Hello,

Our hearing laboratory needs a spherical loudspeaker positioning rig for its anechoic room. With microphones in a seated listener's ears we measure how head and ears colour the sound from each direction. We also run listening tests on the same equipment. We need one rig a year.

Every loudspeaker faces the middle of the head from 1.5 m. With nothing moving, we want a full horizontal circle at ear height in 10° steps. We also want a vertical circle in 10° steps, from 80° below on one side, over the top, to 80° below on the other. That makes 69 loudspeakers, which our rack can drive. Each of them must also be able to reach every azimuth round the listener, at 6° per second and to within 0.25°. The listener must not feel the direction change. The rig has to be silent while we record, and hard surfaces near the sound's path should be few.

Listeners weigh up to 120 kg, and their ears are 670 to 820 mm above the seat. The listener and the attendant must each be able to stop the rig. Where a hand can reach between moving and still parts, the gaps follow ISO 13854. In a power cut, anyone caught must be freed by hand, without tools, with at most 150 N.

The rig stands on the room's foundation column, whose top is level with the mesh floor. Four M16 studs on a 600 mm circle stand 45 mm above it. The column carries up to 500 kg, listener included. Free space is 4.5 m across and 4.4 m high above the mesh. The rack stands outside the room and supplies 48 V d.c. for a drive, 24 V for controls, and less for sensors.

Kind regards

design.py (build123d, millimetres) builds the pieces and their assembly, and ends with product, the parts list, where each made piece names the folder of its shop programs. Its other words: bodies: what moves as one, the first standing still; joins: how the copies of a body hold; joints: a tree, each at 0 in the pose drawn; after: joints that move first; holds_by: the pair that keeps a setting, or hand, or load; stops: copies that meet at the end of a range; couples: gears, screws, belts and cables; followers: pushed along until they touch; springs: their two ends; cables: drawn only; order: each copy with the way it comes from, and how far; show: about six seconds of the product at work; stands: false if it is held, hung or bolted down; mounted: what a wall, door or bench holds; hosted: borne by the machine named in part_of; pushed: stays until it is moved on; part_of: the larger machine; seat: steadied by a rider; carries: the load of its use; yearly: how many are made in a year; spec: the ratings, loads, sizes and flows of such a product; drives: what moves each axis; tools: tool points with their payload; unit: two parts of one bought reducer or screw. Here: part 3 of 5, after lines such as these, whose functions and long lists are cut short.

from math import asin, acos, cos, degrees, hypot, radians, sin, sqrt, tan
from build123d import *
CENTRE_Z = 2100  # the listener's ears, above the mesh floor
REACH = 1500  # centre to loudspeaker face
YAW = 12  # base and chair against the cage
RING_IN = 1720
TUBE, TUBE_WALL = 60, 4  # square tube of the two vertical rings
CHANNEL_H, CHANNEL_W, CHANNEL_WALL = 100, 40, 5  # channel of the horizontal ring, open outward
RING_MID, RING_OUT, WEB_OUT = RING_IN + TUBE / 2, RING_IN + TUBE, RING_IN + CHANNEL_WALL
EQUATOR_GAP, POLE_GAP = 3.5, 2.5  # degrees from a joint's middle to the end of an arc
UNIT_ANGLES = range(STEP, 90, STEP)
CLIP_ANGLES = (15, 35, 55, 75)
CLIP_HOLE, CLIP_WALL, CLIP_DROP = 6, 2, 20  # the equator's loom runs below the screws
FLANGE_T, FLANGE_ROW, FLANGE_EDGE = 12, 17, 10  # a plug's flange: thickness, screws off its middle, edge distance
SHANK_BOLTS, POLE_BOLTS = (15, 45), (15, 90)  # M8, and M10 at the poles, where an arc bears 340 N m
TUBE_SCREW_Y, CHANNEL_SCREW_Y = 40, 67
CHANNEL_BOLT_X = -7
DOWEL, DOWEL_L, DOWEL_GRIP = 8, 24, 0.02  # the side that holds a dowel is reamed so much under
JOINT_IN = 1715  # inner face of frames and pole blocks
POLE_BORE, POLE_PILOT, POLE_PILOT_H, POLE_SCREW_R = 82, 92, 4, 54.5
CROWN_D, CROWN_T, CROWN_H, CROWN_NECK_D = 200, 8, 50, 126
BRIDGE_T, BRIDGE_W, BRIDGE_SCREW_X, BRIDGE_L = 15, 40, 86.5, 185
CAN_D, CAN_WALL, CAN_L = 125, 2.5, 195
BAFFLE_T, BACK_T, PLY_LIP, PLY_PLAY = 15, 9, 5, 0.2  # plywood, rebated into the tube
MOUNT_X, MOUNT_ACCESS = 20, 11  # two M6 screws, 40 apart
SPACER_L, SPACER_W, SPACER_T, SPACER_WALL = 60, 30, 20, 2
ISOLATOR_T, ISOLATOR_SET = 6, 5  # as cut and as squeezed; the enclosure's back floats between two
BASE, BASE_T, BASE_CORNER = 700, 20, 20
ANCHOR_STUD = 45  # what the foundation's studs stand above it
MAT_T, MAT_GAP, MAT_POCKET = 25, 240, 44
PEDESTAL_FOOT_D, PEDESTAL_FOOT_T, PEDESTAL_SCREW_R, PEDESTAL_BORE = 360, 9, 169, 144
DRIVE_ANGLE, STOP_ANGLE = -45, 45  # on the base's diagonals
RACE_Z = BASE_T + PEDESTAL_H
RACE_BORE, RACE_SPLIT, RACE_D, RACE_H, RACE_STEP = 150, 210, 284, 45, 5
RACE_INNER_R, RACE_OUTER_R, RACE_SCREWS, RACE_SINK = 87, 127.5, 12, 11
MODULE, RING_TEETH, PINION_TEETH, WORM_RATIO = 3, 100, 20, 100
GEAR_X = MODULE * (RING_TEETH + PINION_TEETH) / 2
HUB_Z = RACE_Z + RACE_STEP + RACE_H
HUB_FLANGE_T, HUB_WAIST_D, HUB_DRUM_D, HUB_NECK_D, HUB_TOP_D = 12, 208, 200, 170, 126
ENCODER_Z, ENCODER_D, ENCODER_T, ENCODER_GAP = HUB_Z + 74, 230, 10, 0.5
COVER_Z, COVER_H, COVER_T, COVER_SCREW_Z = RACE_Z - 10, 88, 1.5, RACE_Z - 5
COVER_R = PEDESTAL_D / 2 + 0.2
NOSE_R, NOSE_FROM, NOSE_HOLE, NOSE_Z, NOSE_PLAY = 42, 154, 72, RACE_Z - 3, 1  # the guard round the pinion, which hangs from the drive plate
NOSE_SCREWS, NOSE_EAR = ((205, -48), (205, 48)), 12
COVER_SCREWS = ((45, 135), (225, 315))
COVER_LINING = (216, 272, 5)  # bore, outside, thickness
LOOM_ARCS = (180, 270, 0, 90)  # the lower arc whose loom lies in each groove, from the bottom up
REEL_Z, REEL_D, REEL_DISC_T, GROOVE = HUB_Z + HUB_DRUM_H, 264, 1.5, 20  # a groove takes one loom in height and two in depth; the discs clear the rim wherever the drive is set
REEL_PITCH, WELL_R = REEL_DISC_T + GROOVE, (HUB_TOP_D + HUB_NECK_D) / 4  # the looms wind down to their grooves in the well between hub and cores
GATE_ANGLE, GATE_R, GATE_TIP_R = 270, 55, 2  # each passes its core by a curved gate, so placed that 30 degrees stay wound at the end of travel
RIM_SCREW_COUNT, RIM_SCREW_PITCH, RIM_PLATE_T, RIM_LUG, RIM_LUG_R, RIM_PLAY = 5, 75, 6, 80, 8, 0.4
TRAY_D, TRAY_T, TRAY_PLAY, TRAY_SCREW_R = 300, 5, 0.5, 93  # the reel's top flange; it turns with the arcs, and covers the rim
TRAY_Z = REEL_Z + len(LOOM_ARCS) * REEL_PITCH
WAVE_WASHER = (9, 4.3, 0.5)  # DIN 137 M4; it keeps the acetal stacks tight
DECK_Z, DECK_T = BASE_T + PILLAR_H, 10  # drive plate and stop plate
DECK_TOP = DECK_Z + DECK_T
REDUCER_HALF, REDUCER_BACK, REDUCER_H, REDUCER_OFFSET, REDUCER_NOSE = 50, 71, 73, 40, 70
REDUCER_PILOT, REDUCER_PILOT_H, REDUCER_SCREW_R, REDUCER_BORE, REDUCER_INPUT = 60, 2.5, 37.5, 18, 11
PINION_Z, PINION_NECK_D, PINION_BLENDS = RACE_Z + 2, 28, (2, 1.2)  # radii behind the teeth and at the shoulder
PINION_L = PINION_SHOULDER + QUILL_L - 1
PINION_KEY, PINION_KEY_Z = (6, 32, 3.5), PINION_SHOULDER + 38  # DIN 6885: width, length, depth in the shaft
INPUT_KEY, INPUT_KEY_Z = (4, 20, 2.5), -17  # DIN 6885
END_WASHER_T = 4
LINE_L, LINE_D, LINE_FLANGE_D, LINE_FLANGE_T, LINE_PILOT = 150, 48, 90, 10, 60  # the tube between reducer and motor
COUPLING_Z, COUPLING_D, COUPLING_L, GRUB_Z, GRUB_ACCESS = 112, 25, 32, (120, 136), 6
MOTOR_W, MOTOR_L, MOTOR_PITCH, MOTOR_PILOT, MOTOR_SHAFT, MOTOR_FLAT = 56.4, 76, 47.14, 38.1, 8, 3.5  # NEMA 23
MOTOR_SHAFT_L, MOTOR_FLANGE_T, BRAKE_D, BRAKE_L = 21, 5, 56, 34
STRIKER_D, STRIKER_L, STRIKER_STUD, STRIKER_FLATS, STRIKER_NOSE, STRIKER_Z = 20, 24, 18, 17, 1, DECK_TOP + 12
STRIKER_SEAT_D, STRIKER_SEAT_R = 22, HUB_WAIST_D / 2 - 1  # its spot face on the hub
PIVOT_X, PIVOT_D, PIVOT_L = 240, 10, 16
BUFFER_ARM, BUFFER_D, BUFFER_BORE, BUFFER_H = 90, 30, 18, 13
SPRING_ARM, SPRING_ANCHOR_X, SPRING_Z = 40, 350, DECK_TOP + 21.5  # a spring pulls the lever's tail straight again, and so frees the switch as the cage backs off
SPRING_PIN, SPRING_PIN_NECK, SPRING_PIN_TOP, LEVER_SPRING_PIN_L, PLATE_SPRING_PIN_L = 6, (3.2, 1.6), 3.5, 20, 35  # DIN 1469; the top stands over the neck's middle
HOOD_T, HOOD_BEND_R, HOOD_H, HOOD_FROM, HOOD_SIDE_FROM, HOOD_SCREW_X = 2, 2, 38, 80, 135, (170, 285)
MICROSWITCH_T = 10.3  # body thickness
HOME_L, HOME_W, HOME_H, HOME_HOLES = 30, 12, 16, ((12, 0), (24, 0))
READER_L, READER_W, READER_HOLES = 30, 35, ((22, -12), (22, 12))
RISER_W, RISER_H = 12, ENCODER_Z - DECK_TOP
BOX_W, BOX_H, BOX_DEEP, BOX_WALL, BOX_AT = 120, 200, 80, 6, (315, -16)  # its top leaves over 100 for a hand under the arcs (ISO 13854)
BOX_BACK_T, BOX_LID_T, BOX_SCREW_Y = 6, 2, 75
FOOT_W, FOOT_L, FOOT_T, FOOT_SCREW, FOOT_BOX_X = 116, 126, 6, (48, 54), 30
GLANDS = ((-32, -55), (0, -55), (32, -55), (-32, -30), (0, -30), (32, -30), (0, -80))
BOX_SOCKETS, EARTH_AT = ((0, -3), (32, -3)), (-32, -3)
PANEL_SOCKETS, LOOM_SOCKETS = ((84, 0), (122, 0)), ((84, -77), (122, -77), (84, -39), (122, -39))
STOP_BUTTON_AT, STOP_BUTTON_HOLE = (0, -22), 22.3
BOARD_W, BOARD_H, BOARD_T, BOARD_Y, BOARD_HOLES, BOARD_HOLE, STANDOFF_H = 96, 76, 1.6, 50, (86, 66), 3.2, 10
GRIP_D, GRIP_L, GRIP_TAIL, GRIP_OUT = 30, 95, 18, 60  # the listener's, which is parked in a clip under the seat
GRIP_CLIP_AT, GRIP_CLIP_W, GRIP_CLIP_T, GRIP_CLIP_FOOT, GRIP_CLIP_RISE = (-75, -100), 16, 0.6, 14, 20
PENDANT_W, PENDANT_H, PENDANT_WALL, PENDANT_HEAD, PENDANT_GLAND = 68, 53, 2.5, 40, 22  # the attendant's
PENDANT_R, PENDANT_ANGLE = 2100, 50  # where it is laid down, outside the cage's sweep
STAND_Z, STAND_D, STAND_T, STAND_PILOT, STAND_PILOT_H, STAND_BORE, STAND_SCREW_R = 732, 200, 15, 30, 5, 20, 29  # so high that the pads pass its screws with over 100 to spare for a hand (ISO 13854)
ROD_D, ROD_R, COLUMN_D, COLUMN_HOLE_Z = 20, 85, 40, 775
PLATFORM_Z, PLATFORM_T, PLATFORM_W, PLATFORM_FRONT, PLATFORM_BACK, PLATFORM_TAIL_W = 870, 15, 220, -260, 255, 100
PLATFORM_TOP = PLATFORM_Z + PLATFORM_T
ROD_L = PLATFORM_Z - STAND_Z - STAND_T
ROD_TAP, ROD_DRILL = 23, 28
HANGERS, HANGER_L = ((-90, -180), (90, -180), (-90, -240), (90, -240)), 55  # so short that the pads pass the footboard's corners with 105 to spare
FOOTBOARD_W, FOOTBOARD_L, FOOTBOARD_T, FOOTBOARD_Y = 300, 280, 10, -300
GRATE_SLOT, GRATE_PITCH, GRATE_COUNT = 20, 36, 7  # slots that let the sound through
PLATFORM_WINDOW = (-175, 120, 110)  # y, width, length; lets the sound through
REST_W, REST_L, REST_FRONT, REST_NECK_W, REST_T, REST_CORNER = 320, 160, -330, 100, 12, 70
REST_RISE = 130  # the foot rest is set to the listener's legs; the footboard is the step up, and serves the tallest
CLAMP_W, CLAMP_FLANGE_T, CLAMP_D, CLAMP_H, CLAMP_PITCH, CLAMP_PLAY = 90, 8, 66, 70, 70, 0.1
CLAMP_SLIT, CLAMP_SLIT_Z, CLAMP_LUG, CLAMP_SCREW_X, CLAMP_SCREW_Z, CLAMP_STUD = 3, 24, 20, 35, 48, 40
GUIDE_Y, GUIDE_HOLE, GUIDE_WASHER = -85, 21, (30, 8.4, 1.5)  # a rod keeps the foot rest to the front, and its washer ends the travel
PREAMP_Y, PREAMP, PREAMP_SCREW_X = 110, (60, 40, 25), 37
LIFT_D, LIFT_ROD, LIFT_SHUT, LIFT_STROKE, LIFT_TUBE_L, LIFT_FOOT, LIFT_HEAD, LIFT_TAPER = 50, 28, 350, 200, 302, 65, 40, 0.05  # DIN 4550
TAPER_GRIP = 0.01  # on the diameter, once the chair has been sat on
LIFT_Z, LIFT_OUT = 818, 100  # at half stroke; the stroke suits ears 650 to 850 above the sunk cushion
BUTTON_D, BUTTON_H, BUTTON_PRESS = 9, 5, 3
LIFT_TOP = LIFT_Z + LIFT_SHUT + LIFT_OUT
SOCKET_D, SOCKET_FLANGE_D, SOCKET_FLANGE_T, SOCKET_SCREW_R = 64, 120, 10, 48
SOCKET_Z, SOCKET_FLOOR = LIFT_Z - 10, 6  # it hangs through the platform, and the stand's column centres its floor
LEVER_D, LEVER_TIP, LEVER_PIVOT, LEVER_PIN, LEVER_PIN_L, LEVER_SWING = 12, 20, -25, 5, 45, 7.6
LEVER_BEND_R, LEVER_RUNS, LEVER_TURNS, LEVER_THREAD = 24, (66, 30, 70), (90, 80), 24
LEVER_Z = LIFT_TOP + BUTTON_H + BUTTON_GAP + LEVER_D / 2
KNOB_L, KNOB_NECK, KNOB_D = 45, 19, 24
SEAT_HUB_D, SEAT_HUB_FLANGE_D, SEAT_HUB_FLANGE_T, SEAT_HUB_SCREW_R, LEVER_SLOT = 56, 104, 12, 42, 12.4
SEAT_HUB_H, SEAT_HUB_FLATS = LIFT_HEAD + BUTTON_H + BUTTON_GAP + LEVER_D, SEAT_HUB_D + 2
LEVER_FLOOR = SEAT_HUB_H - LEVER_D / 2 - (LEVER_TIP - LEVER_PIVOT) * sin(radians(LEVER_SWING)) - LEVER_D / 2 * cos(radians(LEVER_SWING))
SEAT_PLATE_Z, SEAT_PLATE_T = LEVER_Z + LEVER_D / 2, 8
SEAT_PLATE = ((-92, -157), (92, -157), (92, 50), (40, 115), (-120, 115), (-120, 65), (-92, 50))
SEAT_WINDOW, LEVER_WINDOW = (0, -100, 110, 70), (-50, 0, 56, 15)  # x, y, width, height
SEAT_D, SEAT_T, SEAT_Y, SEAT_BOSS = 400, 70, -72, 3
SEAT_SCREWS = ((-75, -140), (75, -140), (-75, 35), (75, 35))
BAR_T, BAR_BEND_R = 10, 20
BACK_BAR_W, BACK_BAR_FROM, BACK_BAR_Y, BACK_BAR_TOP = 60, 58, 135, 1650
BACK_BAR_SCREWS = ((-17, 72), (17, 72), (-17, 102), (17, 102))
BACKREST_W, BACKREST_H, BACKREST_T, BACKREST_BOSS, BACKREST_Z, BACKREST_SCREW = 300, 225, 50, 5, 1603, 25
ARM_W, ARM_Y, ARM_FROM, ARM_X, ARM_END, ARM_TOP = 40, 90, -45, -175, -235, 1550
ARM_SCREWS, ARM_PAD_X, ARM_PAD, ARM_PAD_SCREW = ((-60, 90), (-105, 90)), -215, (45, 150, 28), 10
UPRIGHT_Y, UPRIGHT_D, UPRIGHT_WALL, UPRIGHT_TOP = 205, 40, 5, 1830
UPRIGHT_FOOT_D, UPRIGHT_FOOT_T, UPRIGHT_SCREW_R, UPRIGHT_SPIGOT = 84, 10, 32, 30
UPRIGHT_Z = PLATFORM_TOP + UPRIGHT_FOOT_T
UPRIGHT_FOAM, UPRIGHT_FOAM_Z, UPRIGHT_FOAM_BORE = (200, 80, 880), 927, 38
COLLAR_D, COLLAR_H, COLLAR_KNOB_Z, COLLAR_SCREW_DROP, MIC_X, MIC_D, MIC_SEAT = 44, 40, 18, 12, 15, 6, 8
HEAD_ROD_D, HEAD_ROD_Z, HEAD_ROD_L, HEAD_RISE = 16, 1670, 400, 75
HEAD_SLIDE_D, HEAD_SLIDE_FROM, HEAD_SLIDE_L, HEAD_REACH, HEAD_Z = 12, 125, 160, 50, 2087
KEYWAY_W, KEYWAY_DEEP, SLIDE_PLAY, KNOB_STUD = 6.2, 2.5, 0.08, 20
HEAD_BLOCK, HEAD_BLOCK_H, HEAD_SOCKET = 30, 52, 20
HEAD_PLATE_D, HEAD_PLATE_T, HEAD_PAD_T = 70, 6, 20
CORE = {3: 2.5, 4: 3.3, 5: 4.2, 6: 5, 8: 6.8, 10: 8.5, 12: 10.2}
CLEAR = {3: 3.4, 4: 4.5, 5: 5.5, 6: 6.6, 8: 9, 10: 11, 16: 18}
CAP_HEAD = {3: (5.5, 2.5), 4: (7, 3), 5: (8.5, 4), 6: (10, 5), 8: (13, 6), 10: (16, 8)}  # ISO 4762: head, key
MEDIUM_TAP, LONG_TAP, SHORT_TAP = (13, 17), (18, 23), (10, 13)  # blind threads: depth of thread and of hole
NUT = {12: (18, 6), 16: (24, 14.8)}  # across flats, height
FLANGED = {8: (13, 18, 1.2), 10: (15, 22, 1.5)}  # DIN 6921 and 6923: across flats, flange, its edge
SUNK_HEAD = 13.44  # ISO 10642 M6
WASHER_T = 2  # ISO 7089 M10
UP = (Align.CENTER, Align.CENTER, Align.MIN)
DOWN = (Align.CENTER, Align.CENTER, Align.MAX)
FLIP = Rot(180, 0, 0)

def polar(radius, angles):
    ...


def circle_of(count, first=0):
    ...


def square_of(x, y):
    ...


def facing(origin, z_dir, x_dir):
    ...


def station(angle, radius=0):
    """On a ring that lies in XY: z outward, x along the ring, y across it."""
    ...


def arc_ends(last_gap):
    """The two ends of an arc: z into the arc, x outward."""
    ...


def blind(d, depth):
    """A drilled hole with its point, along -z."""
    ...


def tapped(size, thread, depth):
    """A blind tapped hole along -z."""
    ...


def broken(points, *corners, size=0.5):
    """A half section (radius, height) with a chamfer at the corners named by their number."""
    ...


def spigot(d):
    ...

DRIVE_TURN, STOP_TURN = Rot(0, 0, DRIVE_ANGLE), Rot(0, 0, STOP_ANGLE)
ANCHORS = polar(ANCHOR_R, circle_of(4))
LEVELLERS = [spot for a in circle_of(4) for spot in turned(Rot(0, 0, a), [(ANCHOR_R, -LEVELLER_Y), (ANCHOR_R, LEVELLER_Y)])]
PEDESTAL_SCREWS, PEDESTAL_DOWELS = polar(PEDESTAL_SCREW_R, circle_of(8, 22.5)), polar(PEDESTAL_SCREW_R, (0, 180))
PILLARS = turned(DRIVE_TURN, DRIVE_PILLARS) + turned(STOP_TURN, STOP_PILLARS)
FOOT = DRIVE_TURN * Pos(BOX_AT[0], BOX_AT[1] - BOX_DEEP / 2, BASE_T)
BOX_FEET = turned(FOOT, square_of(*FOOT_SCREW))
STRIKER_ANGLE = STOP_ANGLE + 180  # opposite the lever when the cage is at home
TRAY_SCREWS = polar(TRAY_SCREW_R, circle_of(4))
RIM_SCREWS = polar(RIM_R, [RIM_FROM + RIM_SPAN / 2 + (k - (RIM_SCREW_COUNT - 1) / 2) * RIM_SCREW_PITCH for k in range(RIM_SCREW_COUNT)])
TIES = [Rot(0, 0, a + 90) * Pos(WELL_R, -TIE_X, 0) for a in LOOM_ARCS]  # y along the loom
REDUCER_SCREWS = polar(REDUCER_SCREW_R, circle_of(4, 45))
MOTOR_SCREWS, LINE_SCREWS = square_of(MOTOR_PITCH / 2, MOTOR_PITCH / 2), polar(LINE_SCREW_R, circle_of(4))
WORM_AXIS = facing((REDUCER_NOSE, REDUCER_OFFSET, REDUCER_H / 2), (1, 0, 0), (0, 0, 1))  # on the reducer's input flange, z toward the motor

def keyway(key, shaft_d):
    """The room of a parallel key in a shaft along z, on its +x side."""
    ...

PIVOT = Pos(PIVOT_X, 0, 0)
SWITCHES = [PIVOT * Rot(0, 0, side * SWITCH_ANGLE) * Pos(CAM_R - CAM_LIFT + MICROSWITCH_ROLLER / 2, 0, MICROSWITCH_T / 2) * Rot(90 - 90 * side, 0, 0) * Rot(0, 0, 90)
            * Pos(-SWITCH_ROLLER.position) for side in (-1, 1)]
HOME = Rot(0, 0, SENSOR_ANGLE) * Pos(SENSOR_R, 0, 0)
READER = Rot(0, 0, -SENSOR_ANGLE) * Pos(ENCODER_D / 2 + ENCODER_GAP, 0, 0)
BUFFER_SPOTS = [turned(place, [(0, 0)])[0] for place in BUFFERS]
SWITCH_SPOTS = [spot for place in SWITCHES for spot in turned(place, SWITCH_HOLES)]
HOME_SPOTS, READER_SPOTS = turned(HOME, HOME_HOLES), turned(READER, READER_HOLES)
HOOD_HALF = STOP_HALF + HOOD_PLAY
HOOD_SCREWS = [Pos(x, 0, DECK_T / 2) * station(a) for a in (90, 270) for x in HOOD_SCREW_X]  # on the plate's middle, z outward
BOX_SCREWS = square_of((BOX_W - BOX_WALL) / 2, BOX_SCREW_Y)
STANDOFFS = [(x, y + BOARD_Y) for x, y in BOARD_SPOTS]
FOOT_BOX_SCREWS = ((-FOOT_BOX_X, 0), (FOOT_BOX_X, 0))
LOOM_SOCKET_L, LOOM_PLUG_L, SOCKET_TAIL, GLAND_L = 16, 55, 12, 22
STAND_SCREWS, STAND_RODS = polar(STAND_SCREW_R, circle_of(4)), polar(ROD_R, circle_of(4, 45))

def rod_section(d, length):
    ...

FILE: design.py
def make_tapped_rod(length):
    with BuildPart() as rod:
        with BuildSketch(Plane.XZ):
            Polygon(*rod_section(ROD_D, length), align=None)
        revolve(axis=Axis.Z)
        with Locations(Pos(0, 0, length), FLIP):
            add(tapped(8, ROD_TAP, ROD_DRILL), mode=Mode.SUBTRACT)
    return rod.part


def make_stand_rod():
    return make_tapped_rod(ROD_L)


def make_hanger():
    """So short that it is drilled through, and tapped from both ends."""
    core, thread = CORE[8] / 2, 8 / 2
    with BuildPart() as hanger:
        with BuildSketch(Plane.XZ):
            Polygon(*broken([(core, ROD_TAP), (thread, ROD_TAP), (thread, 0), (ROD_D / 2, 0), (ROD_D / 2, HANGER_L), (thread, HANGER_L),
                             (thread, HANGER_L - ROD_TAP), (core, HANGER_L - ROD_TAP)], 3, 4), align=None)
        revolve(axis=Axis.Z)
    return hanger.part


REST_Z = PLATFORM_TOP + SOCKET_FLANGE_T + 8  # at its lowest it lies on the socket's screws
GUIDE_L = REST_Z - PLATFORM_Z + REST_RISE


def make_guide_rod():
    return make_tapped_rod(GUIDE_L)


SOCKET_SCREWS = polar(SOCKET_SCREW_R, circle_of(4))
UPRIGHT_SCREWS = polar(UPRIGHT_SCREW_R, circle_of(4, 45))
PLATFORM_UPRIGHT = [(x, y + UPRIGHT_Y) for x, y in UPRIGHT_SCREWS]
PREAMP_SCREWS = [(-PREAMP_SCREW_X, PREAMP_Y), (PREAMP_SCREW_X, PREAMP_Y)]


def make_platform():
    side = [(PLATFORM_W / 2, PLATFORM_FRONT), (PLATFORM_W / 2, ROD_R), (PLATFORM_TAIL_W / 2, PLATFORM_BACK)]
    with BuildPart() as platform:
        with BuildSketch() as outline:
            Polygon(*side, *[(-x, y) for x, y in side[::-1]], align=None)
            fillet(outline.vertices(), 15)
            with Locations((0, PLATFORM_WINDOW[0])):
                RectangleRounded(*PLATFORM_WINDOW[1:], 15, mode=Mode.SUBTRACT)
        extrude(amount=PLATFORM_T)
        for spots, d in (([(0, 0)], SOCKET_D), ([(0, GUIDE_Y)], GUIDE_HOLE), (STAND_RODS + list(HANGERS), CLEAR[8]), (SOCKET_SCREWS, 8), (PLATFORM_UPRIGHT, 6), (PREAMP_SCREWS, 4)):
            with Locations(*spots):
                Hole(d / 2)
    return platform.part


FOOTBOARD_SCREWS = [(x, y - FOOTBOARD_Y) for x, y in HANGERS]


def make_footboard():
    with BuildPart() as board:
        with BuildSketch():
            RectangleRounded(FOOTBOARD_W, FOOTBOARD_L, 30)
            with Locations((0, -FOOTBOARD_L / 7)):
                with GridLocations(GRATE_PITCH, 0, GRATE_COUNT, 1):
                    SlotOverall(FOOTBOARD_L / 2, GRATE_SLOT, rotation=90, mode=Mode.SUBTRACT)
            with Locations((0, FOOTBOARD_L / 3 - 5)):
                RectangleRounded(FOOTBOARD_W / 2 - 20, FOOTBOARD_L / 5, 10, mode=Mode.SUBTRACT)
        extrude(amount=FOOTBOARD_T)
        with Locations(*FOOTBOARD_SCREWS):
            Hole(CLEAR[8] / 2)
    return board.part


CLAMP_SCREWS = square_of(CLAMP_PITCH / 2, CLAMP_PITCH / 2)
CLAMP_SEAT = facing((CLAMP_SCREW_X, CLAMP_LUG, CLAMP_SCREW_Z), (0, 1, 0), (1, 0, 0))  # under the clamping lever


def make_foot_rest():
    middle = REST_FRONT + REST_L / 2
    with BuildPart() as rest:
        with BuildSketch() as outline:
            with Locations((0, middle)):
                RectangleRounded(REST_W, REST_L, REST_CORNER)
            with Locations((0, middle)):
                Rectangle(REST_NECK_W, REST_NECK_W / 2 - middle, align=(Align.CENTER, Align.MIN))
            fillet(outline.vertices().group_by(Axis.Y)[-1], 10)
            fillet(outline.vertices().sort_by_distance((0, middle + REST_L / 2))[:2], 30)
            with Locations((0, middle - 5)):
                with GridLocations(GRATE_PITCH, 0, GRATE_COUNT, 1):
                    SlotOverall(REST_L - 60, GRATE_SLOT, rotation=90, mode=Mode.SUBTRACT)
        extrude(amount=REST_T)
        for spots, d in (([(0, 0)], LIFT_D + 2), (CLAMP_SCREWS, 8), ([(0, GUIDE_Y)], CLEAR[8])):
            with Locations(*spots):
                Hole(d / 2)
    return rest.part


def make_rest_clamp():
    """A flanged tube clamp, slit toward +x above a cross cut."""
    with BuildPart() as clamp:
        with BuildSketch():
            RectangleRounded(CLAMP_W, CLAMP_W, 10)
        extrude(amount=CLAMP_FLANGE_T)
        Cylinder(CLAMP_D / 2, CLAMP_H, align=UP)
        with BuildSketch(Plane.XZ):  # the lugs
            with Locations((CLAMP_SCREW_X - 10, CLAMP_SCREW_Z)):
                RectangleRounded(44, 28, 10)
        extrude(amount=CLAMP_LUG, both=True)
        Hole((LIFT_D + CLAMP_PLAY) / 2)
        with Locations((0, 0, CLAMP_SLIT_Z)):
            Box(CLAMP_W, CLAMP_SLIT, CLAMP_H, align=(Align.MIN, Align.CENTER, Align.MIN), mode=Mode.SUBTRACT)
            Box(CLAMP_W, CLAMP_W, CLAMP_SLIT, align=(Align.MIN, Align.CENTER, Align.MIN), mode=Mode.SUBTRACT)
        with Locations(CLAMP_SEAT):
            Cylinder(CLEAR[8] / 2, CLAMP_LUG, align=DOWN, mode=Mode.SUBTRACT)
            Cylinder(8 / 2, 2 * CLAMP_LUG, align=DOWN, mode=Mode.SUBTRACT)
        with Locations(*CLAMP_SCREWS):
            Cylinder(CLEAR[8] / 2, CLAMP_FLANGE_T, align=UP, mode=Mode.SUBTRACT)
    return clamp.part


def make_clamping_lever():
    """It presses with its face on z = 0, and its arm points to +x."""
    with BuildPart() as lever:
        for x, z, width, height in ((0, 18, 11.5, 9), (19, 22.5, 10, 8), (41, 31, 12, 8), (63, 35, 12.5, 7.5)):
            with BuildSketch(Plane.YZ.offset(x)):
                with Locations((0, z)):
                    Ellipse(width / 2, height / 2)
        loft()
        with Locations((0, 0, 6)):
            Cone(9.25, 8, 20, align=UP)
        Cylinder(6.5, 6, align=UP)
        Cylinder(8 / 2, CLAMP_STUD, align=DOWN)
    return lever.part


def make_preamplifier():
    with BuildPart() as preamp:
        Box(*PREAMP, align=UP)
        fillet(preamp.edges().filter_by(Axis.Z), 3)
        Box(2 * PREAMP_SCREW_X + 12, 20, 2, align=UP)
        with Locations((-PREAMP_SCREW_X, 0), (PREAMP_SCREW_X, 0)):
            Hole(CLEAR[4] / 2)
    return preamp.part


# ================================================================ chair
SOCKET_CONE = LIFT_Z - PLATFORM_TOP + LIFT_FOOT + TAPER_GRIP / LIFT_TAPER  # where the bore is as wide as the gas spring
SOCKET_LOW = SOCKET_Z - PLATFORM_TOP
SOCKET_SECTION = broken([(STAND_PILOT / 2, SOCKET_LOW), (spigot(SOCKET_D), SOCKET_LOW), (spigot(SOCKET_D), 0), (SOCKET_FLANGE_D / 2, 0), (SOCKET_FLANGE_D / 2, SOCKET_FLANGE_T),
                         *[((LIFT_D + LIFT_TAPER * (z - SOCKET_CONE)) / 2, z) for z in (SOCKET_FLANGE_T, SOCKET_LOW + SOCKET_FLOOR)],
                         (STAND_PILOT / 2, SOCKET_LOW + SOCKET_FLOOR)], 0, 1, 3, 4, 5, size=1)


def make_lift_socket():
    with BuildPart() as socket:
        with BuildSketch(Plane.XZ):  # DIN 4550 taper, 1 in 20
            Polygon(*SOCKET_SECTION, align=None)
        revolve(axis=Axis.Z)
        with Locations(*SOCKET_SCREWS):
            Hole(CLEAR[8] / 2)
    return socket.part


def make_lift_tube():
    r, foot, guide = LIFT_D / 2, (LIFT_D - LIFT_TAPER * LIFT_FOOT) / 2, LIFT_ROD / 2 + 0.05
    with BuildPart() as tube:
        with BuildSketch(Plane.XZ):
            Polygon((0, 0), (foot, 0), (r, LIFT_FOOT), (r, LIFT_TUBE_L - 1), (r - 1, LIFT_TUBE_L), (guide, LIFT_TUBE_L), (guide, LIFT_TUBE_L - LIFT_FOOT),
                    (foot - 2, LIFT_TUBE_L - LIFT_FOOT), (foot - 2, 3), (0, 3), align=None)
        revolve(axis=Axis.Z)
    return tube.part


def make_lift_cylinder():
    """Its top lies on z = 0."""
    r, low = LIFT_ROD / 2, 3 - LIFT_SHUT
    with BuildPart() as cylinder:
        with BuildSketch(Plane.XZ):
            Polygon((r - 2, low), (r, low), (r, -LIFT_HEAD), (r - LIFT_TAPER * LIFT_HEAD / 2, 0), (BUTTON_D / 2 + 0.05, 0), (BUTTON_D / 2 + 0.05, -8 - BUTTON_PRESS),
                    (0, -8 - BUTTON_PRESS), (0, -LIFT_HEAD), (r - 2, -LIFT_HEAD), align=None)
        revolve(axis=Axis.Z)
    return cylinder.part


def make_lift_button():
    with BuildPart() as button:
        with Locations((0, 0, BUTTON_H)):
            Cylinder(BUTTON_D / 2, BUTTON_H + 8, align=DOWN)
        chamfer(button.faces().sort_by(Axis.Z)[-1].edges(), 1)
    return button.part

SEAT_HUB_SECTION = broken([((LIFT_ROD - TAPER_GRIP) / 2, 0), (SEAT_HUB_D / 2, 0), (SEAT_HUB_D / 2, SEAT_HUB_H - SEAT_HUB_FLANGE_T), (SEAT_HUB_FLANGE_D / 2, SEAT_HUB_H - SEAT_HUB_FLANGE_T),
                           (SEAT_HUB_FLANGE_D / 2, SEAT_HUB_H), ((LIFT_ROD - TAPER_GRIP - LIFT_TAPER * SEAT_HUB_H) / 2, SEAT_HUB_H)], 0, 1, 3, 4)
SEAT_HUB_SCREWS = polar(SEAT_HUB_SCREW_R, (30, 150, 210, 330))
LEVER_PIN_HOLE = Pos(LEVER_PIVOT, -SEAT_HUB_FLATS / 2, SEAT_HUB_H - LEVER_D / 2) * Rot(90, 0, 0)


def make_seat_hub():
    with BuildPart() as hub:
        with BuildSketch(Plane.XZ):  # DIN 4550 taper, 1 in 20
            Polygon(*SEAT_HUB_SECTION, align=None)
        revolve(axis=Axis.Z)
        with Locations((0, 0, LEVER_FLOOR)):
            Box(2 * SEAT_HUB_FLANGE_D, LEVER_SLOT, SEAT_HUB_H, align=UP, mode=Mode.SUBTRACT)
        Box(2 * SEAT_HUB_FLANGE_D, SEAT_HUB_FLATS, SEAT_HUB_H, align=UP, mode=Mode.INTERSECT)  # two flats on the flange
        with Locations(LEVER_PIN_HOLE):
            add(blind(LEVER_PIN, LEVER_PIN_L + 1), mode=Mode.SUBTRACT)
        with Locations(*SEAT_HUB_SCREWS):
            Hole(CLEAR[6] / 2)
    return hub.part


LEVER_ELBOW = (LEVER_TIP - LEVER_RUNS[0] - LEVER_BEND_R, -LEVER_BEND_R - LEVER_RUNS[1])  # where the second bend begins
LEVER_WAY = (-sin(radians(LEVER_TURNS[1])), -cos(radians(LEVER_TURNS[1])))
LEVER_OUT = (LEVER_ELBOW[0] - LEVER_BEND_R * (1 + LEVER_WAY[1]), LEVER_ELBOW[1] + LEVER_BEND_R * LEVER_WAY[0])
LEVER_END = (LEVER_OUT[0] + LEVER_RUNS[2] * LEVER_WAY[0], LEVER_OUT[1] + LEVER_RUNS[2] * LEVER_WAY[1])


def make_height_lever():
    knee, drop = (LEVER_TIP - LEVER_RUNS[0], 0), (LEVER_ELBOW[0], -LEVER_BEND_R)
    with BuildPart() as lever:
        with BuildLine(Plane.XZ):
            Line((LEVER_TIP, 0), knee)
            RadiusArc(knee, drop, -LEVER_BEND_R)
            Line(drop, LEVER_ELBOW)
            RadiusArc(LEVER_ELBOW, LEVER_OUT, LEVER_BEND_R)
            Line(LEVER_OUT, LEVER_END)
        with BuildSketch(Plane.YZ.offset(LEVER_TIP)):
            Circle(LEVER_D / 2)
        sweep()
        with Locations(Pos(LEVER_PIVOT, 0, 0) * Rot(90, 0, 0)):
            Hole(LEVER_PIN / 2 + 0.05)
        Cylinder(5 / 2, 2 * LEVER_D, mode=Mode.SUBTRACT)  # for the adjusting screw
    return lever.part


KNOB_SECTION = broken([(0, 0), (KNOB_NECK / 2, 0), (KNOB_D / 2, KNOB_L - 8), (KNOB_D / 2, KNOB_L), (0, KNOB_L)], 3, size=4)


def make_lever_knob():
    with BuildPart() as knob:
        with BuildSketch(Plane.XZ):
            Polygon(*KNOB_SECTION, align=None)
        revolve(axis=Axis.Z)
        with Locations(FLIP):
            add(tapped(LEVER_D, LEVER_THREAD + 2, LEVER_THREAD + 7), mode=Mode.SUBTRACT)
    return knob.part


SEAT_PLATE_TAPPED = SEAT_HUB_SCREWS + list(BACK_BAR_SCREWS + ARM_SCREWS)


def make_seat_plate():
    with BuildPart() as plate:
        with BuildSketch() as outline:
            Polygon(*SEAT_PLATE, align=None)
            fillet(outline.vertices(), 10)
            for x, y, width, height in (SEAT_WINDOW, LEVER_WINDOW):
                with Locations((x, y)):
                    RectangleRounded(width, height, 3, mode=Mode.SUBTRACT)
        extrude(amount=SEAT_PLATE_T)
        for spots, d in ((SEAT_SCREWS, CLEAR[6]), (SEAT_PLATE_TAPPED, 6), ([GRIP_CLIP_AT], 4), ([(0, 0)], CLEAR[6])):  # the last lets a key reach the adjusting screw
            with Locations(*spots):
                Hole(d / 2)
    return plate.part


BACK_SCREW_Z = [BACKREST_Z - SEAT_PLATE_Z + z for z in (-BACKREST_SCREW, BACKREST_SCREW)]
ARM_RISE = ARM_TOP - SEAT_PLATE_Z
ARM_PAD_SCREWS = [(ARM_PAD_X, ARM_Y + y) for y in (-ARM_PAD_SCREW, ARM_PAD_SCREW)]


def make_back_bar():
    """z = 0 lies against the seat plate."""
    top = BACK_BAR_TOP - SEAT_PLATE_Z
    with BuildPart() as bar:
        with BuildSketch(Plane.YZ) as side:
            Polygon((BACK_BAR_FROM, -BAR_T), (BACK_BAR_Y + BAR_T, -BAR_T), (BACK_BAR_Y + BAR_T, top), (BACK_BAR_Y, top), (BACK_BAR_Y, 0), (BACK_BAR_FROM, 0), align=None)
            for corner, radius in (((BACK_BAR_Y, 0), BAR_BEND_R), ((BACK_BAR_Y + BAR_T, -BAR_T), BAR_BEND_R + BAR_T)):
                fillet(side.vertices().sort_by_distance(corner)[0], radius)
        extrude(amount=BACK_BAR_W / 2, both=True)
        with Locations(*BACK_BAR_SCREWS, *[Pos(0, BACK_BAR_Y, z) * Rot(90, 0, 0) for z in BACK_SCREW_Z]):
            Hole(CLEAR[6] / 2)
    return bar.part


def make_arm_bar():
    """z = 0 lies against the seat plate."""
    outer, under = ARM_X - BAR_T, ARM_RISE - BAR_T
    with BuildPart() as bar:
        with BuildSketch(Plane.XZ.offset(-ARM_Y)) as side:
            Polygon((ARM_FROM, -BAR_T), (ARM_FROM, 0), (ARM_X, 0), (ARM_X, ARM_RISE), (ARM_END, ARM_RISE), (ARM_END, under), (outer, under), (outer, -BAR_T), align=None)
            for corner, radius in (((ARM_X, 0), 0), ((outer, under), 0), ((outer, -BAR_T), BAR_T), ((ARM_X, ARM_RISE), BAR_T)):
                fillet(side.vertices().sort_by_distance(corner)[0], BAR_BEND_R + radius)
        extrude(amount=ARM_W / 2, both=True)
        with Locations(*ARM_SCREWS, *ARM_PAD_SCREWS):
            Hole(CLEAR[6] / 2)
    return bar.part


INSERT_DEEP = 16


def make_seat():
    with BuildPart() as seat:
        with Locations((0, SEAT_Y, SEAT_BOSS)):
            Cylinder(SEAT_D / 2, SEAT_T, align=UP)
        fillet(seat.edges().group_by(Axis.Z)[-1], 22)
        fillet(seat.edges().group_by(Axis.Z)[0], 10)
        with Locations(*SEAT_SCREWS):
            Cylinder(12, SEAT_BOSS, align=UP)
            Cylinder(6 / 2, INSERT_DEEP, align=UP, mode=Mode.SUBTRACT)
    return seat.part


def make_backrest():
    """Its mounting boss lies on z = 0, the cushion toward +z."""
    with BuildPart() as backrest:
        with BuildSketch(Plane.XY.offset(BACKREST_BOSS)):
            RectangleRounded(BACKREST_W, BACKREST_H, 75)
        extrude(amount=BACKREST_T)
        fillet(backrest.edges().group_by(Axis.Z)[-1], 25)
        fillet(backrest.edges().group_by(Axis.Z)[0], 12)
        Box(BACK_BAR_W + 10, 4 * BACKREST_SCREW, BACKREST_BOSS, align=UP)
        with Locations((0, -BACKREST_SCREW), (0, BACKREST_SCREW)):
            Cylinder(6 / 2, INSERT_DEEP, align=UP, mode=Mode.SUBTRACT)
    return backrest.part


def make_arm_pad():
    width, length, height = ARM_PAD
    with BuildPart() as pad:
        with BuildSketch():
            RectangleRounded(width, length, 18)
        extrude(amount=height)
        fillet(pad.edges().group_by(Axis.Z)[-1], 10)
        with Locations((0, -ARM_PAD_SCREW), (0, ARM_PAD_SCREW)):
            Cylinder(6 / 2, INSERT_DEEP, align=UP, mode=Mode.SUBTRACT)
    return pad.part


# ================================================================ upright and head support
UPRIGHT_BORE = UPRIGHT_D - 2 * UPRIGHT_WALL
UPRIGHT_PLUG_R = UPRIGHT_BORE / 2 - 0.15
UPRIGHT_FOOT_SECTION = broken([(0, 0), (UPRIGHT_FOOT_D / 2, 0), (UPRIGHT_FOOT_D / 2, UPRIGHT_FOOT_T), (UPRIGHT_PLUG_R, UPRIGHT_FOOT_T),
                               (UPRIGHT_PLUG_R, UPRIGHT_FOOT_T + UPRIGHT_SPIGOT / 2), (0, UPRIGHT_FOOT_T + UPRIGHT_SPIGOT / 2)], 1, 2, 4)
COLLAR_SECTION = broken([(HEAD_ROD_D / 2, -UPRIGHT_SPIGOT), (UPRIGHT_PLUG_R, -UPRIGHT_SPIGOT), (UPRIGHT_PLUG_R, 0), (COLLAR_D / 2, 0), (COLLAR_D / 2, COLLAR_H), (HEAD_ROD_D / 2, COLLAR_H)], 1, 4, 5)


def make_upright_foot():
    with BuildPart() as foot:
        with BuildSketch(Plane.XZ):
            Polygon(*UPRIGHT_FOOT_SECTION, align=None)
        revolve(axis=Axis.Z)
        with Locations(*UPRIGHT_SCREWS):
            Hole(CLEAR[6] / 2)
    return foot.part


def make_upright():
    length = UPRIGHT_TOP - UPRIGHT_Z
    with BuildPart() as tube:
        with BuildSketch():
            Circle(UPRIGHT_D / 2)
            Circle(UPRIGHT_BORE / 2, mode=Mode.SUBTRACT)
        extrude(amount=length)
        with Locations(Pos(0, 0, length - COLLAR_SCREW_DROP) * station(90, UPRIGHT_D / 2)):
            Cylinder(CLEAR[5] / 2, 4 * UPRIGHT_WALL, mode=Mode.SUBTRACT)
    return tube.part


def make_upright_foam():
    width, depth, height = UPRIGHT_FOAM
    with BuildPart() as foam:
        with BuildSketch():
            Rectangle(width, depth)
            Circle(UPRIGHT_FOAM_BORE / 2, mode=Mode.SUBTRACT)
        extrude(amount=height)
    return foam.part


def make_head_collar():
    with BuildPart() as collar:
        with BuildSketch(Plane.XZ):
            Polygon(*COLLAR_SECTION, align=None)
        revolve(axis=Axis.Z)
        for z, size in ((COLLAR_KNOB_Z, 6), (-COLLAR_SCREW_DROP, 5)):
            with Locations(Pos(0, 0, z) * station(90)):
                Cylinder(size / 2, COLLAR_D, align=UP, mode=Mode.SUBTRACT)
        with Locations((-MIC_X, 0, COLLAR_H), (MIC_X, 0, COLLAR_H)):  # the ear microphones are parked here
            add(blind(MIC_D + 0.2, MIC_SEAT), mode=Mode.SUBTRACT)
    return collar.part


HEAD_ROD_SLOT, HEAD_SLIDE_SLOT = UPRIGHT_TOP + COLLAR_KNOB_Z - HEAD_ROD_Z, UPRIGHT_Y - HEAD_SLIDE_FROM
HEAD_BLOCK_Z = HEAD_ROD_Z + HEAD_ROD_L - HEAD_SOCKET
HEAD_ROD_FLAT, HEAD_ROD_FLAT_L = 7, 10


def slide_keyway(travel):
    """Width, length and depth of the blind keyway that guides a knob's stud and ends the travel."""
    return KEYWAY_W, 2 * travel + 6, KEYWAY_DEEP


def make_head_rod():
    with BuildPart() as rod:
        with BuildSketch(Plane.XZ):
            Polygon(*rod_section(HEAD_ROD_D - SLIDE_PLAY, HEAD_ROD_L), align=None)
        revolve(axis=Axis.Z)
        with Locations((0, 0, HEAD_ROD_SLOT)):
            add(keyway(slide_keyway(HEAD_RISE), HEAD_ROD_D), mode=Mode.SUBTRACT)
        with Locations(Pos(0, 0, HEAD_ROD_L - HEAD_SOCKET / 2) * station(0, HEAD_ROD_FLAT)):
            Box(HEAD_ROD_D, HEAD_ROD_FLAT_L, HEAD_ROD_D, align=UP, mode=Mode.SUBTRACT)
    return rod.part


def make_head_slide():
    with BuildPart() as slide:
        with BuildSketch(Plane.XZ):
            Polygon(*rod_section(HEAD_SLIDE_D - SLIDE_PLAY, HEAD_SLIDE_L), align=None)
        revolve(axis=Axis.Z)
        with Locations((0, 0, HEAD_SLIDE_SLOT)):
            add(keyway(slide_keyway(HEAD_REACH), HEAD_SLIDE_D), mode=Mode.SUBTRACT)
        with Locations(FLIP):
            add(tapped(6, *MEDIUM_TAP), mode=Mode.SUBTRACT)
    return slide.part


def make_head_block():
    with BuildPart() as block:
        Box(HEAD_BLOCK, HEAD_BLOCK, HEAD_BLOCK_H, align=UP)
        Cylinder(HEAD_ROD_D / 2, HEAD_SOCKET, align=UP, mode=Mode.SUBTRACT)
        with Locations(Pos(0, 0, HEAD_Z - HEAD_BLOCK_Z) * Rot(90, 0, 0)):
            Hole(HEAD_SLIDE_D / 2)
        with Locations(Pos(0, 0, HEAD_Z - HEAD_BLOCK_Z), Pos(0, 0, HEAD_SOCKET / 2) * station(90)):
            Cylinder(6 / 2, HEAD_BLOCK, align=UP, mode=Mode.SUBTRACT)
    return block.part


def make_head_plate():
    with BuildPart() as plate:
        Cylinder(HEAD_PLATE_D / 2, HEAD_PLATE_T, align=UP)
        with Locations((0, 0, HEAD_PLATE_T)):
            CounterSinkHole(CLEAR[6] / 2, SUNK_HEAD / 2, counter_sink_angle=90)
    return plate.part


def make_head_pad():
    with BuildPart() as pad:
        Cylinder(HEAD_PLATE_D / 2, HEAD_PAD_T, align=UP)
    return pad.part


def make_star_knob():
    with BuildPart() as knob:
        with BuildSketch(Plane.XY.offset(10)):
            Circle(16)
            with PolarLocations(18.5, 7):
                Circle(5, mode=Mode.SUBTRACT)
        extrude(amount=11)
        Cylinder(6, 10, align=UP)
        Cylinder(6 / 2, KNOB_STUD, align=DOWN)
    return knob.part


def make_ear_microphone():
    with BuildPart() as microphone:
        Cylinder(MIC_D / 2, MIC_SEAT - 1, align=DOWN)
        Cone(5, 3.5, 10, align=UP)
    return microphone.part


# ================================================================ standard fasteners
def make_screw(size, length, head):
    """A socket screw: the shank along -z, and the head's half section (radius, height) from the shank to the axis."""
    with BuildPart() as screw:
        with BuildSketch(Plane.XZ):
            Polygon((0, -length), (size / 2 - 0.4, -length), (size / 2, 0.4 - length), *head, align=None)
        revolve(axis=Axis.Z)
        with BuildSketch(Plane.XY.offset(head[-1][1])):
            RegularPolygon(0.3 * size, 6, major_radius=False)
        extrude(amount=-0.4 * size, mode=Mode.SUBTRACT)
    return screw.part


def make_cap_screw(size, length):
    r, key = CAP_HEAD[size][0] / 2, CAP_HEAD[size][1]
    with BuildPart() as screw:
        Cylinder(size / 2, length, align=DOWN)
        Cylinder(r, size, align=UP)
        with BuildSketch(Plane.XY.offset(size)):
            RegularPolygon(key / 2, 6, major_radius=False)
        extrude(amount=-0.55 * size, mode=Mode.SUBTRACT)
    return screw.part


def make_button_screw(size, length):
    return make_screw(size, length, [(size / 2, 0), (0.95 * size, 0), (0.85 * size, 0.22 * size), (0.4 * size, 0.55 * size), (0, 0.55 * size)])


def make_sunk_screw(length):
    return make_screw(6, length, [(3, 3 - SUNK_HEAD / 2), (SUNK_HEAD / 2, 0), (0, 0)])


def make_set_screw(size, length):
    return make_screw(size, length, [(size / 2, 0), (0, 0)])


def make_tapping_screw():
    with BuildPart() as screw:
        with BuildSketch(Plane.XZ):
            Polygon((0, -13), (1.75, -10.2), (1.75, 0), (3.3, 0), (3.3, 1.7), (2.2, 2.9), (0, 2.9), align=None)
        revolve(axis=Axis.Z)
    return screw.part


def make_shoulder_screw():
    return make_screw(8, 13, [(4, 0), (PIVOT_D / 2 - 0.02, 0), (PIVOT_D / 2 - 0.02, PIVOT_L), (8, PIVOT_L), (8, PIVOT_L + 7), (0, PIVOT_L + 7)])


def make_hex_bolt(size, length):
    with BuildPart() as bolt:
        with BuildSketch():
            RegularPolygon(NUT[size][0] / 2, 6, major_radius=False)
        extrude(amount=0.625 * size)
        Cylinder(size / 2, length, align=DOWN)
    return bolt.part


def make_flanged(size, length=0):
    """A hexagon bolt with a flange or, without a length, its nut."""
    flats, flange, edge = FLANGED[size]
    with BuildPart() as piece:
        with BuildSketch():
            RegularPolygon(flats / 2, 6, major_radius=False)
        extrude(amount=size)
        Cylinder(flange / 2, edge, align=UP)
        if length:
            Cylinder(size / 2, length, align=DOWN)
        else:
            Hole(size / 2)
    return piece.part


def make_anchor_stud():
    with BuildPart() as stud:
        Cylinder(16 / 2, ANCHOR_STUD, align=DOWN)
    return stud.part


def make_nut(size):
    with BuildPart() as nut:
        with BuildSketch():
            RegularPolygon(NUT[size][0] / 2, 6, major_radius=False)
            Circle(size / 2, mode=Mode.SUBTRACT)
        extrude(amount=NUT[size][1])
    return nut.part


def make_dowel(d, length):
    with BuildPart() as dowel:
        Cylinder(d / 2, length, align=UP)
        chamfer(dowel.edges().filter_by(GeomType.CIRCLE), d / 10)
    return dowel.part


def make_key(key):
    width, length, _ = key
    with BuildPart() as piece:
        with BuildSketch():
            SlotOverall(length, width)
        extrude(amount=width)
    return piece.part


# ================================================================ where each copy stands
CENTRE, GROUND = Pos(0, 0, CENTRE_Z), Rot(0, 0, YAW)
DRIVE, STOP = GROUND * DRIVE_TURN, GROUND * STOP_TURN
SPEAKER_SIDES, BRACE_SIDES = (90, 270), (0, 180)


def meridian(azimuth, way):
    """A quarter of a vertical ring: angle 0 at the equator, 90 at the top (way 1) or the bottom (way -1)."""
    return CENTRE * Rot(0, 0, azimuth) * Rot(90 * way, 0, 0)


def spread(place, spots, z=0, turn=Location()):
    return [place * Pos(x, y, z) * turn for x, y in spots]


def on_each(places, spots, z=0, turn=Location()):
    return [copy for place in places for copy in spread(place, spots, z, turn)]


def raised(places, z):
    return [place * Pos(0, 0, z) for place in places]


SPEAKER_ARCS = [meridian(a, way) for way in (-1, 1) for a in SPEAKER_SIDES]  # the lower two first
BRACE_ARCS = [meridian(a, way) for way in (-1, 1) for a in BRACE_SIDES]
EQUATOR_ARCS = [CENTRE * Rot(0, 0, a) for a in circle_of(4)]
TUBE_ENDS = [arc * end for arc in SPEAKER_ARCS + BRACE_ARCS for end in arc_ends(POLE_GAP)]  # of each arc the equator's end, then the pole's
EQUATOR_ENDS, POLE_ENDS = TUBE_ENDS[0::2], TUBE_ENDS[1::2]
CHANNEL_ENDS = [arc * end for arc in EQUATOR_ARCS for end in arc_ends(EQUATOR_GAP)]
CROSSINGS = [arc * station(0) for arc in EQUATOR_ARCS]
ZENITH, NADIR = CENTRE, CENTRE * FLIP
TUBE_RAYS = [arc * station(a) for arc in SPEAKER_ARCS for a in UNIT_ANGLES]
CHANNEL_RAYS = [arc * station(a) for arc in EQUATOR_ARCS for a in UNIT_ANGLES]
RING_RAYS, BRIDGE_RAYS = TUBE_RAYS + CHANNEL_RAYS, CROSSINGS + [ZENITH]  # one for each loudspeaker, z outward from the centre
SPACER_SEAT = sqrt(RING_IN ** 2 - (SPACER_L / 2) ** 2)  # a spacer's ends bear on the ring's curved face
UNITS = raised(RING_RAYS, SPACER_SEAT - SPACER_T - ISOLATOR_SET - CAN_L) + raised(BRIDGE_RAYS, REACH)
STRIP_FACE = CAN_L - BACK_T - ISOLATOR_SET
HUB = Pos(0, 0, HUB_Z)
COVER_TOP = DRIVE * Pos(0, 0, COVER_Z + COVER_H)
REDUCER = DRIVE * Pos(GEAR_X, 0, DECK_TOP)
REEL_LAYERS = [Pos(0, 0, REEL_Z + k * REEL_PITCH) * Rot(0, 0, GATE_ANGLE) for k in range(len(LOOM_ARCS))]
RIM_PLATE = DRIVE * Pos(0, 0, DECK_TOP + REDUCER_H)
RIM_LAYERS = [RIM_PLATE * Pos(0, 0, RIM_PLATE_T + k * GROOVE) for k in range(len(LOOM_ARCS))]
PINION = DRIVE * Pos(GEAR_X, 0, PINION_Z) * Rot(0, 0, 180 - RING_TEETH / PINION_TEETH * (180 / RING_TEETH - YAW - DRIVE_ANGLE))  # a tooth stands in a gap
LINE = REDUCER * WORM_AXIS
MOTOR = LINE * Pos(0, 0, LINE_L)
DECK = STOP * Pos(0, 0, DECK_TOP)
BOX = DRIVE * facing((*BOX_AT, BASE_T + FOOT_T + BOX_H / 2), (0, -1, 0), (1, 0, 0))
BUTTON = BOX * Pos(*STOP_BUTTON_AT, BOX_DEEP + BOX_LID_T)
SEAT = GROUND * Pos(0, 0, SEAT_PLATE_Z)
SEAT_HUB = GROUND * Pos(0, 0, LIFT_TOP - LIFT_HEAD)
LEVER = GROUND * Pos(0, 0, LEVER_Z)
BACKREST = GROUND * facing((0, BACK_BAR_Y, BACKREST_Z), (0, -1, 0), (1, 0, 0))
UPRIGHT = GROUND * Pos(0, UPRIGHT_Y, 0)
HEAD_SLIDE = GROUND * facing((0, HEAD_SLIDE_FROM, HEAD_Z), (0, 1, 0), (0, 0, 1))
SIDEWAYS = Rot(-90, 0, 0)  # z along +y
SPRING_ENDS = [STOP * Pos(x, 0, SPRING_Z) for x in (PIVOT_X + SPRING_ARM, SPRING_ANCHOR_X)]
SPRING = SPRING_ENDS[0] * station(0, SPRING_PIN / 2)
REST = GROUND * Pos(0, 0, REST_Z)
GUIDE = REST * Pos(0, GUIDE_Y, -GUIDE_L)
GRIP_CLIP = SEAT * Pos(*GRIP_CLIP_AT) * Rot(0, 0, 90) * FLIP
GRIP = SEAT * Pos(*GRIP_CLIP_AT, -GRIP_CLIP_RISE) * station(180, GRIP_OUT)
PENDANT = Rot(0, 0, PENDANT_ANGLE) * Pos(PENDANT_R, 0, PENDANT_H)


def screw_seat(radius, head_r):
    """Where a head that stands MOUNT_X off the middle touches a ring's curved face."""
    return sqrt(radius ** 2 - (MOUNT_X - head_r) ** 2)


def cross_bolts(ends, x, y, bolts=SHANK_BOLTS):
    return [end * Pos(x, y, z) * (SIDEWAYS if y > 0 else SIDEWAYS * FLIP) for end in ends for z in bolts]


def key_place(key, shaft_d, z):
    return facing((shaft_d / 2 - key[2], 0, z), (1, 0, 0), (0, 0, 1))


AT = {
    # base
    "Base plate": [GROUND],
    "Anchor washer": spread(GROUND, ANCHORS, BASE_T),
    "Anchor stud": spread(GROUND, ANCHORS, ANCHOR_STUD),
    "Anchor nut": spread(GROUND, ANCHORS, BASE_T + 3),
    "Levelling screw": spread(GROUND, LEVELLERS, 35),
    "Levelling nut": spread(GROUND, LEVELLERS, BASE_T),
    "Lower mat": [GROUND * Pos(0, 0, BASE_T)],
    "Upper mat": [GROUND * Pos(0, 0, BASE_T + MAT_T)],
    "Pedestal": [GROUND * Pos(0, 0, BASE_T)],
    "Pedestal screw": spread(GROUND, PEDESTAL_SCREWS, BASE_T + PEDESTAL_FOOT_T),
    "Pedestal dowel": spread(GROUND, PEDESTAL_DOWELS, BASE_T + PEDESTAL_FOOT_T - DOWEL_L),
    "Pillar": spread(GROUND, PILLARS, BASE_T),
    "Pillar washer": spread(GROUND, PILLARS, DECK_TOP),
    "Pillar screw": spread(GROUND, PILLARS, DECK_TOP + WASHER_T),
    # azimuth joint
    "Slewing inner race": [GROUND * Pos(0, 0, RACE_Z)],
    "Slewing ball row": [GROUND * Pos(0, 0, RACE_Z)],
    "Slewing geared race": [Pos(0, 0, RACE_Z)],
    "Race screw": spread(GROUND, polar(RACE_INNER_R, circle_of(RACE_SCREWS)), RACE_Z + RACE_H - RACE_SINK),
    "Hub": [HUB],
    "Hub screw": spread(HUB, polar(RACE_OUTER_R, circle_of(RACE_SCREWS)), HUB_FLANGE_T),
    "Left cover band": [DRIVE * Pos(0, 0, COVER_Z)],
    "Right cover band": [DRIVE * Pos(0, 0, COVER_Z)],
    "Cover nose": [DRIVE * Pos(0, 0, NOSE_Z + COVER_T)],
    "Nose floor": [DRIVE * Pos(0, 0, NOSE_Z)],
    "Nose top": [DRIVE * Pos(0, 0, DECK_Z - COVER_T)],
    "Nose screw": spread(DRIVE, NOSE_SCREWS, DECK_Z - COVER_T, FLIP),
    "Cover lid": [COVER_TOP, COVER_TOP * Pos(0, 0, COVER_T) * FLIP],
    "Cover lining": [COVER_TOP * Pos(0, 0, -COVER_LINING[2]), COVER_TOP * FLIP],
    "Cover screw": [DRIVE * Pos(0, 0, COVER_SCREW_Z) * station(a, COVER_R + COVER_T) for half in COVER_SCREWS for a in half],
    "Striker": [Pos(0, 0, STRIKER_Z) * station(STRIKER_ANGLE, STRIKER_SEAT_R)],
    "Encoder ring": [Pos(0, 0, ENCODER_Z)],
    "Reel disc": REEL_LAYERS,
    "Reel core": raised(REEL_LAYERS, REEL_DISC_T),
    "Loom tray": [Pos(0, 0, TRAY_Z)],
    "Tray washer": spread(Pos(), TRAY_SCREWS, TRAY_Z + TRAY_T),
    "Tray screw": spread(Pos(), TRAY_SCREWS, TRAY_Z + TRAY_T + WAVE_WASHER[2]),
    "Loom tie": raised(TIES, TRAY_Z),
    "Rim plate": [RIM_PLATE],
    "Rim plate screw": spread(REDUCER, REDUCER_SCREWS, REDUCER_H + RIM_PLATE_T),
    "Reel rim": RIM_LAYERS,
    "Rim washer": spread(RIM_LAYERS[-1], RIM_SCREWS, GROOVE),
    "Rim screw": spread(RIM_LAYERS[-1], RIM_SCREWS, GROOVE + WAVE_WASHER[2]),
    # drive
    "Drive plate": [DRIVE * Pos(0, 0, DECK_Z)],
    "Reducer housing": [REDUCER],
    "Reducer wheel": [PINION * Pos(0, 0, DECK_TOP - PINION_Z)],
    "Reducer worm": [LINE],
    "Reducer limiter": [PINION * Pos(0, 0, DECK_TOP - PINION_Z + REDUCER_H + REDUCER_PILOT_H)],
    "Reducer screw": spread(REDUCER, REDUCER_SCREWS, -DECK_T, FLIP),
    "Pinion": [PINION],
    "Pinion key": [PINION * key_place(PINION_KEY, REDUCER_BORE, PINION_KEY_Z)],
    "End washer": [PINION * Pos(0, 0, PINION_L + 1)],
    "End screw": [PINION * Pos(0, 0, PINION_L + 1 + END_WASHER_T)],
    "Input shaft": [LINE],
    "Input key": [LINE * key_place(INPUT_KEY, REDUCER_INPUT, INPUT_KEY_Z)],
    "Coupling": [LINE * Pos(0, 0, COUPLING_Z)],
    "Coupling screw": [LINE * Pos(0, 0, z) * station(0, MOTOR_FLAT + 8) for z in GRUB_Z],
    "Shaft tube": [LINE],
    "Shaft tube screw": spread(LINE, LINE_SCREWS, LINE_FLANGE_T),
    "Motor stator": [MOTOR],
    "Motor brake": [MOTOR],
    "Motor rotor": [MOTOR],
    "Motor screw": spread(MOTOR, MOTOR_SCREWS, MOTOR_FLANGE_T),
    # stop and sensors
    "Stop plate": [STOP * Pos(0, 0, DECK_Z)],
    "Pivot washer": [DECK * PIVOT],
    "Stop lever": [DECK * PIVOT * Pos(0, 0, WASHER_T)],
    "Lever spring pin": SPRING_ENDS[:1],
    "Plate spring pin": SPRING_ENDS[1:],
    "Centring spring": [SPRING],
    "Pivot screw": [DECK * PIVOT],
    "Buffer": spread(DECK, BUFFER_SPOTS),
    "Buffer post": spread(DECK, BUFFER_SPOTS),
    "Buffer washer": spread(DECK, BUFFER_SPOTS, BUFFER_H),
    "Buffer screw": spread(DECK, BUFFER_SPOTS, BUFFER_H + WASHER_T),
    "Overtravel switch": [DECK * place for place in SWITCHES],
    "Switch lever": [DECK * place for place in SWITCHES],
    "Switch screw": spread(DECK, SWITCH_SPOTS, MICROSWITCH_T),
    "Home sensor": [DECK * HOME],
    "Home screw": spread(DECK, HOME_SPOTS, HOME_H),
    "Reader riser": [DECK * READER * Pos(READER_HOLES[0][0], 0, 0)],
    "Encoder reader": [DECK * READER * Pos(0, 0, RISER_H)],
    "Reader screw": spread(DECK, READER_SPOTS, RISER_H + ENCODER_T),
    "Stop hood": [STOP * Pos(0, 0, DECK_Z)],
    "Hood screw": [STOP * Pos(0, 0, DECK_Z) * place * Pos(0, 0, HOOD_HALF + HOOD_T) for place in HOOD_SCREWS],
    # junction box
    "Box body": [BOX],
    "Box back": [BOX * Pos(0, 0, -BOX_BACK_T)],
    "Box lid": [BOX * Pos(0, 0, BOX_DEEP)],

    "Box foot": [GROUND * FOOT],
    "Box body screw": spread(GROUND * FOOT, FOOT_BOX_SCREWS, 0, FLIP),
    "Box foot screw": spread(GROUND, BOX_FEET, BASE_T + FOOT_T),
    "Box back screw": spread(BOX, BOX_SCREWS, -BOX_BACK_T, FLIP),
    "Box lid screw": spread(BOX, BOX_SCREWS, BOX_DEEP + BOX_LID_T),
    "Standoff": spread(BOX, STANDOFFS),
    "Stop board": [BOX * Pos(0, BOARD_Y, STANDOFF_H)],
    "Board screw": spread(BOX, STANDOFFS, STANDOFF_H + BOARD_T),
    "Cable gland": spread(BOX, GLANDS, -BOX_BACK_T, FLIP),
    "Control socket": spread(BOX, BOX_SOCKETS[:1], -BOX_BACK_T, FLIP),
    "Motor socket": spread(BOX, BOX_SOCKETS[1:], -BOX_BACK_T, FLIP),
    "Signal socket": spread(BOX, PANEL_SOCKETS),
    "Earth screw": spread(BOX, [EARTH_AT], -BOX_BACK_T - 1, FLIP),
    "Earth washer": spread(BOX, [EARTH_AT], -BOX_BACK_T, FLIP),
    "Loom socket": spread(BOX, LOOM_SOCKETS),
    "Loom plug": spread(BOX, LOOM_SOCKETS, LOOM_SOCKET_L - 10),
    "Stop button": [BUTTON],
    "Stop button head": [BUTTON],
    "Stop button nut": [BUTTON],
    "Stop button contacts": [BUTTON],
    "Pendant stop": [PENDANT],
    "Pendant stop head": [PENDANT],
    # cage
    "Pole block": raised([NADIR, ZENITH], JOINT_IN),
    "Pole screw": spread(NADIR, polar(POLE_SCREW_R, circle_of(4)), JOINT_IN, FLIP),
    "Crown cap": raised([ZENITH], RING_OUT),
    "Crown bridge": raised([ZENITH], JOINT_IN - BRIDGE_T),
    "Crown screw": spread(ZENITH, polar(POLE_SCREW_R, circle_of(4)), RING_OUT + CROWN_H),
    "Speaker arc": SPEAKER_ARCS,
    "Brace arc": BRACE_ARCS,
    "Equator arc": EQUATOR_ARCS,
    "Tube plug": EQUATOR_ENDS,
    "Pole plug": POLE_ENDS,
    "Channel plug": CHANNEL_ENDS,
    "Tube bedding": EQUATOR_ENDS,
    "Pole bedding": POLE_ENDS,
    "Channel bedding": CHANNEL_ENDS,
    "Tube bolt": cross_bolts(EQUATOR_ENDS, 0, TUBE / 2),
    "Pole bolt": cross_bolts(POLE_ENDS, 0, TUBE / 2, POLE_BOLTS),
    "Pole nut": cross_bolts(POLE_ENDS, 0, -TUBE / 2, POLE_BOLTS),
    "Channel bolt": cross_bolts(CHANNEL_ENDS, CHANNEL_BOLT_X, CHANNEL_H / 2),
    "Arc nut": cross_bolts(EQUATOR_ENDS, 0, -TUBE / 2) + cross_bolts(CHANNEL_ENDS, CHANNEL_BOLT_X, -CHANNEL_H / 2),
    "Flange screw": on_each(TUBE_ENDS, square_of(FLANGE_ROW, TUBE_SCREW_Y)) + on_each(CHANNEL_ENDS, square_of(FLANGE_ROW, CHANNEL_SCREW_Y)),
    "Flange dowel": on_each(TUBE_ENDS, [(0, -TUBE_SCREW_Y), (0, TUBE_SCREW_Y)], 0, FLIP) + on_each(CHANNEL_ENDS, [(0, -CHANNEL_SCREW_Y), (0, CHANNEL_SCREW_Y)], 0, FLIP),
    "Equator frame": raised(CROSSINGS, JOINT_IN),
    "Frame bridge": raised(CROSSINGS, JOINT_IN - BRIDGE_T),
    "Bridge screw": on_each(CROSSINGS, [(-BRIDGE_SCREW_X, 0), (BRIDGE_SCREW_X, 0)], JOINT_IN - BRIDGE_T, FLIP),
    "Tube clip": [arc * station(a, RING_OUT) for arc in SPEAKER_ARCS + BRACE_ARCS[:2] for a in CLIP_ANGLES],
    "Channel clip": [arc * station(a, WEB_OUT) * Pos(0, -CLIP_DROP, 0) for arc in EQUATOR_ARCS for a in CLIP_ANGLES],
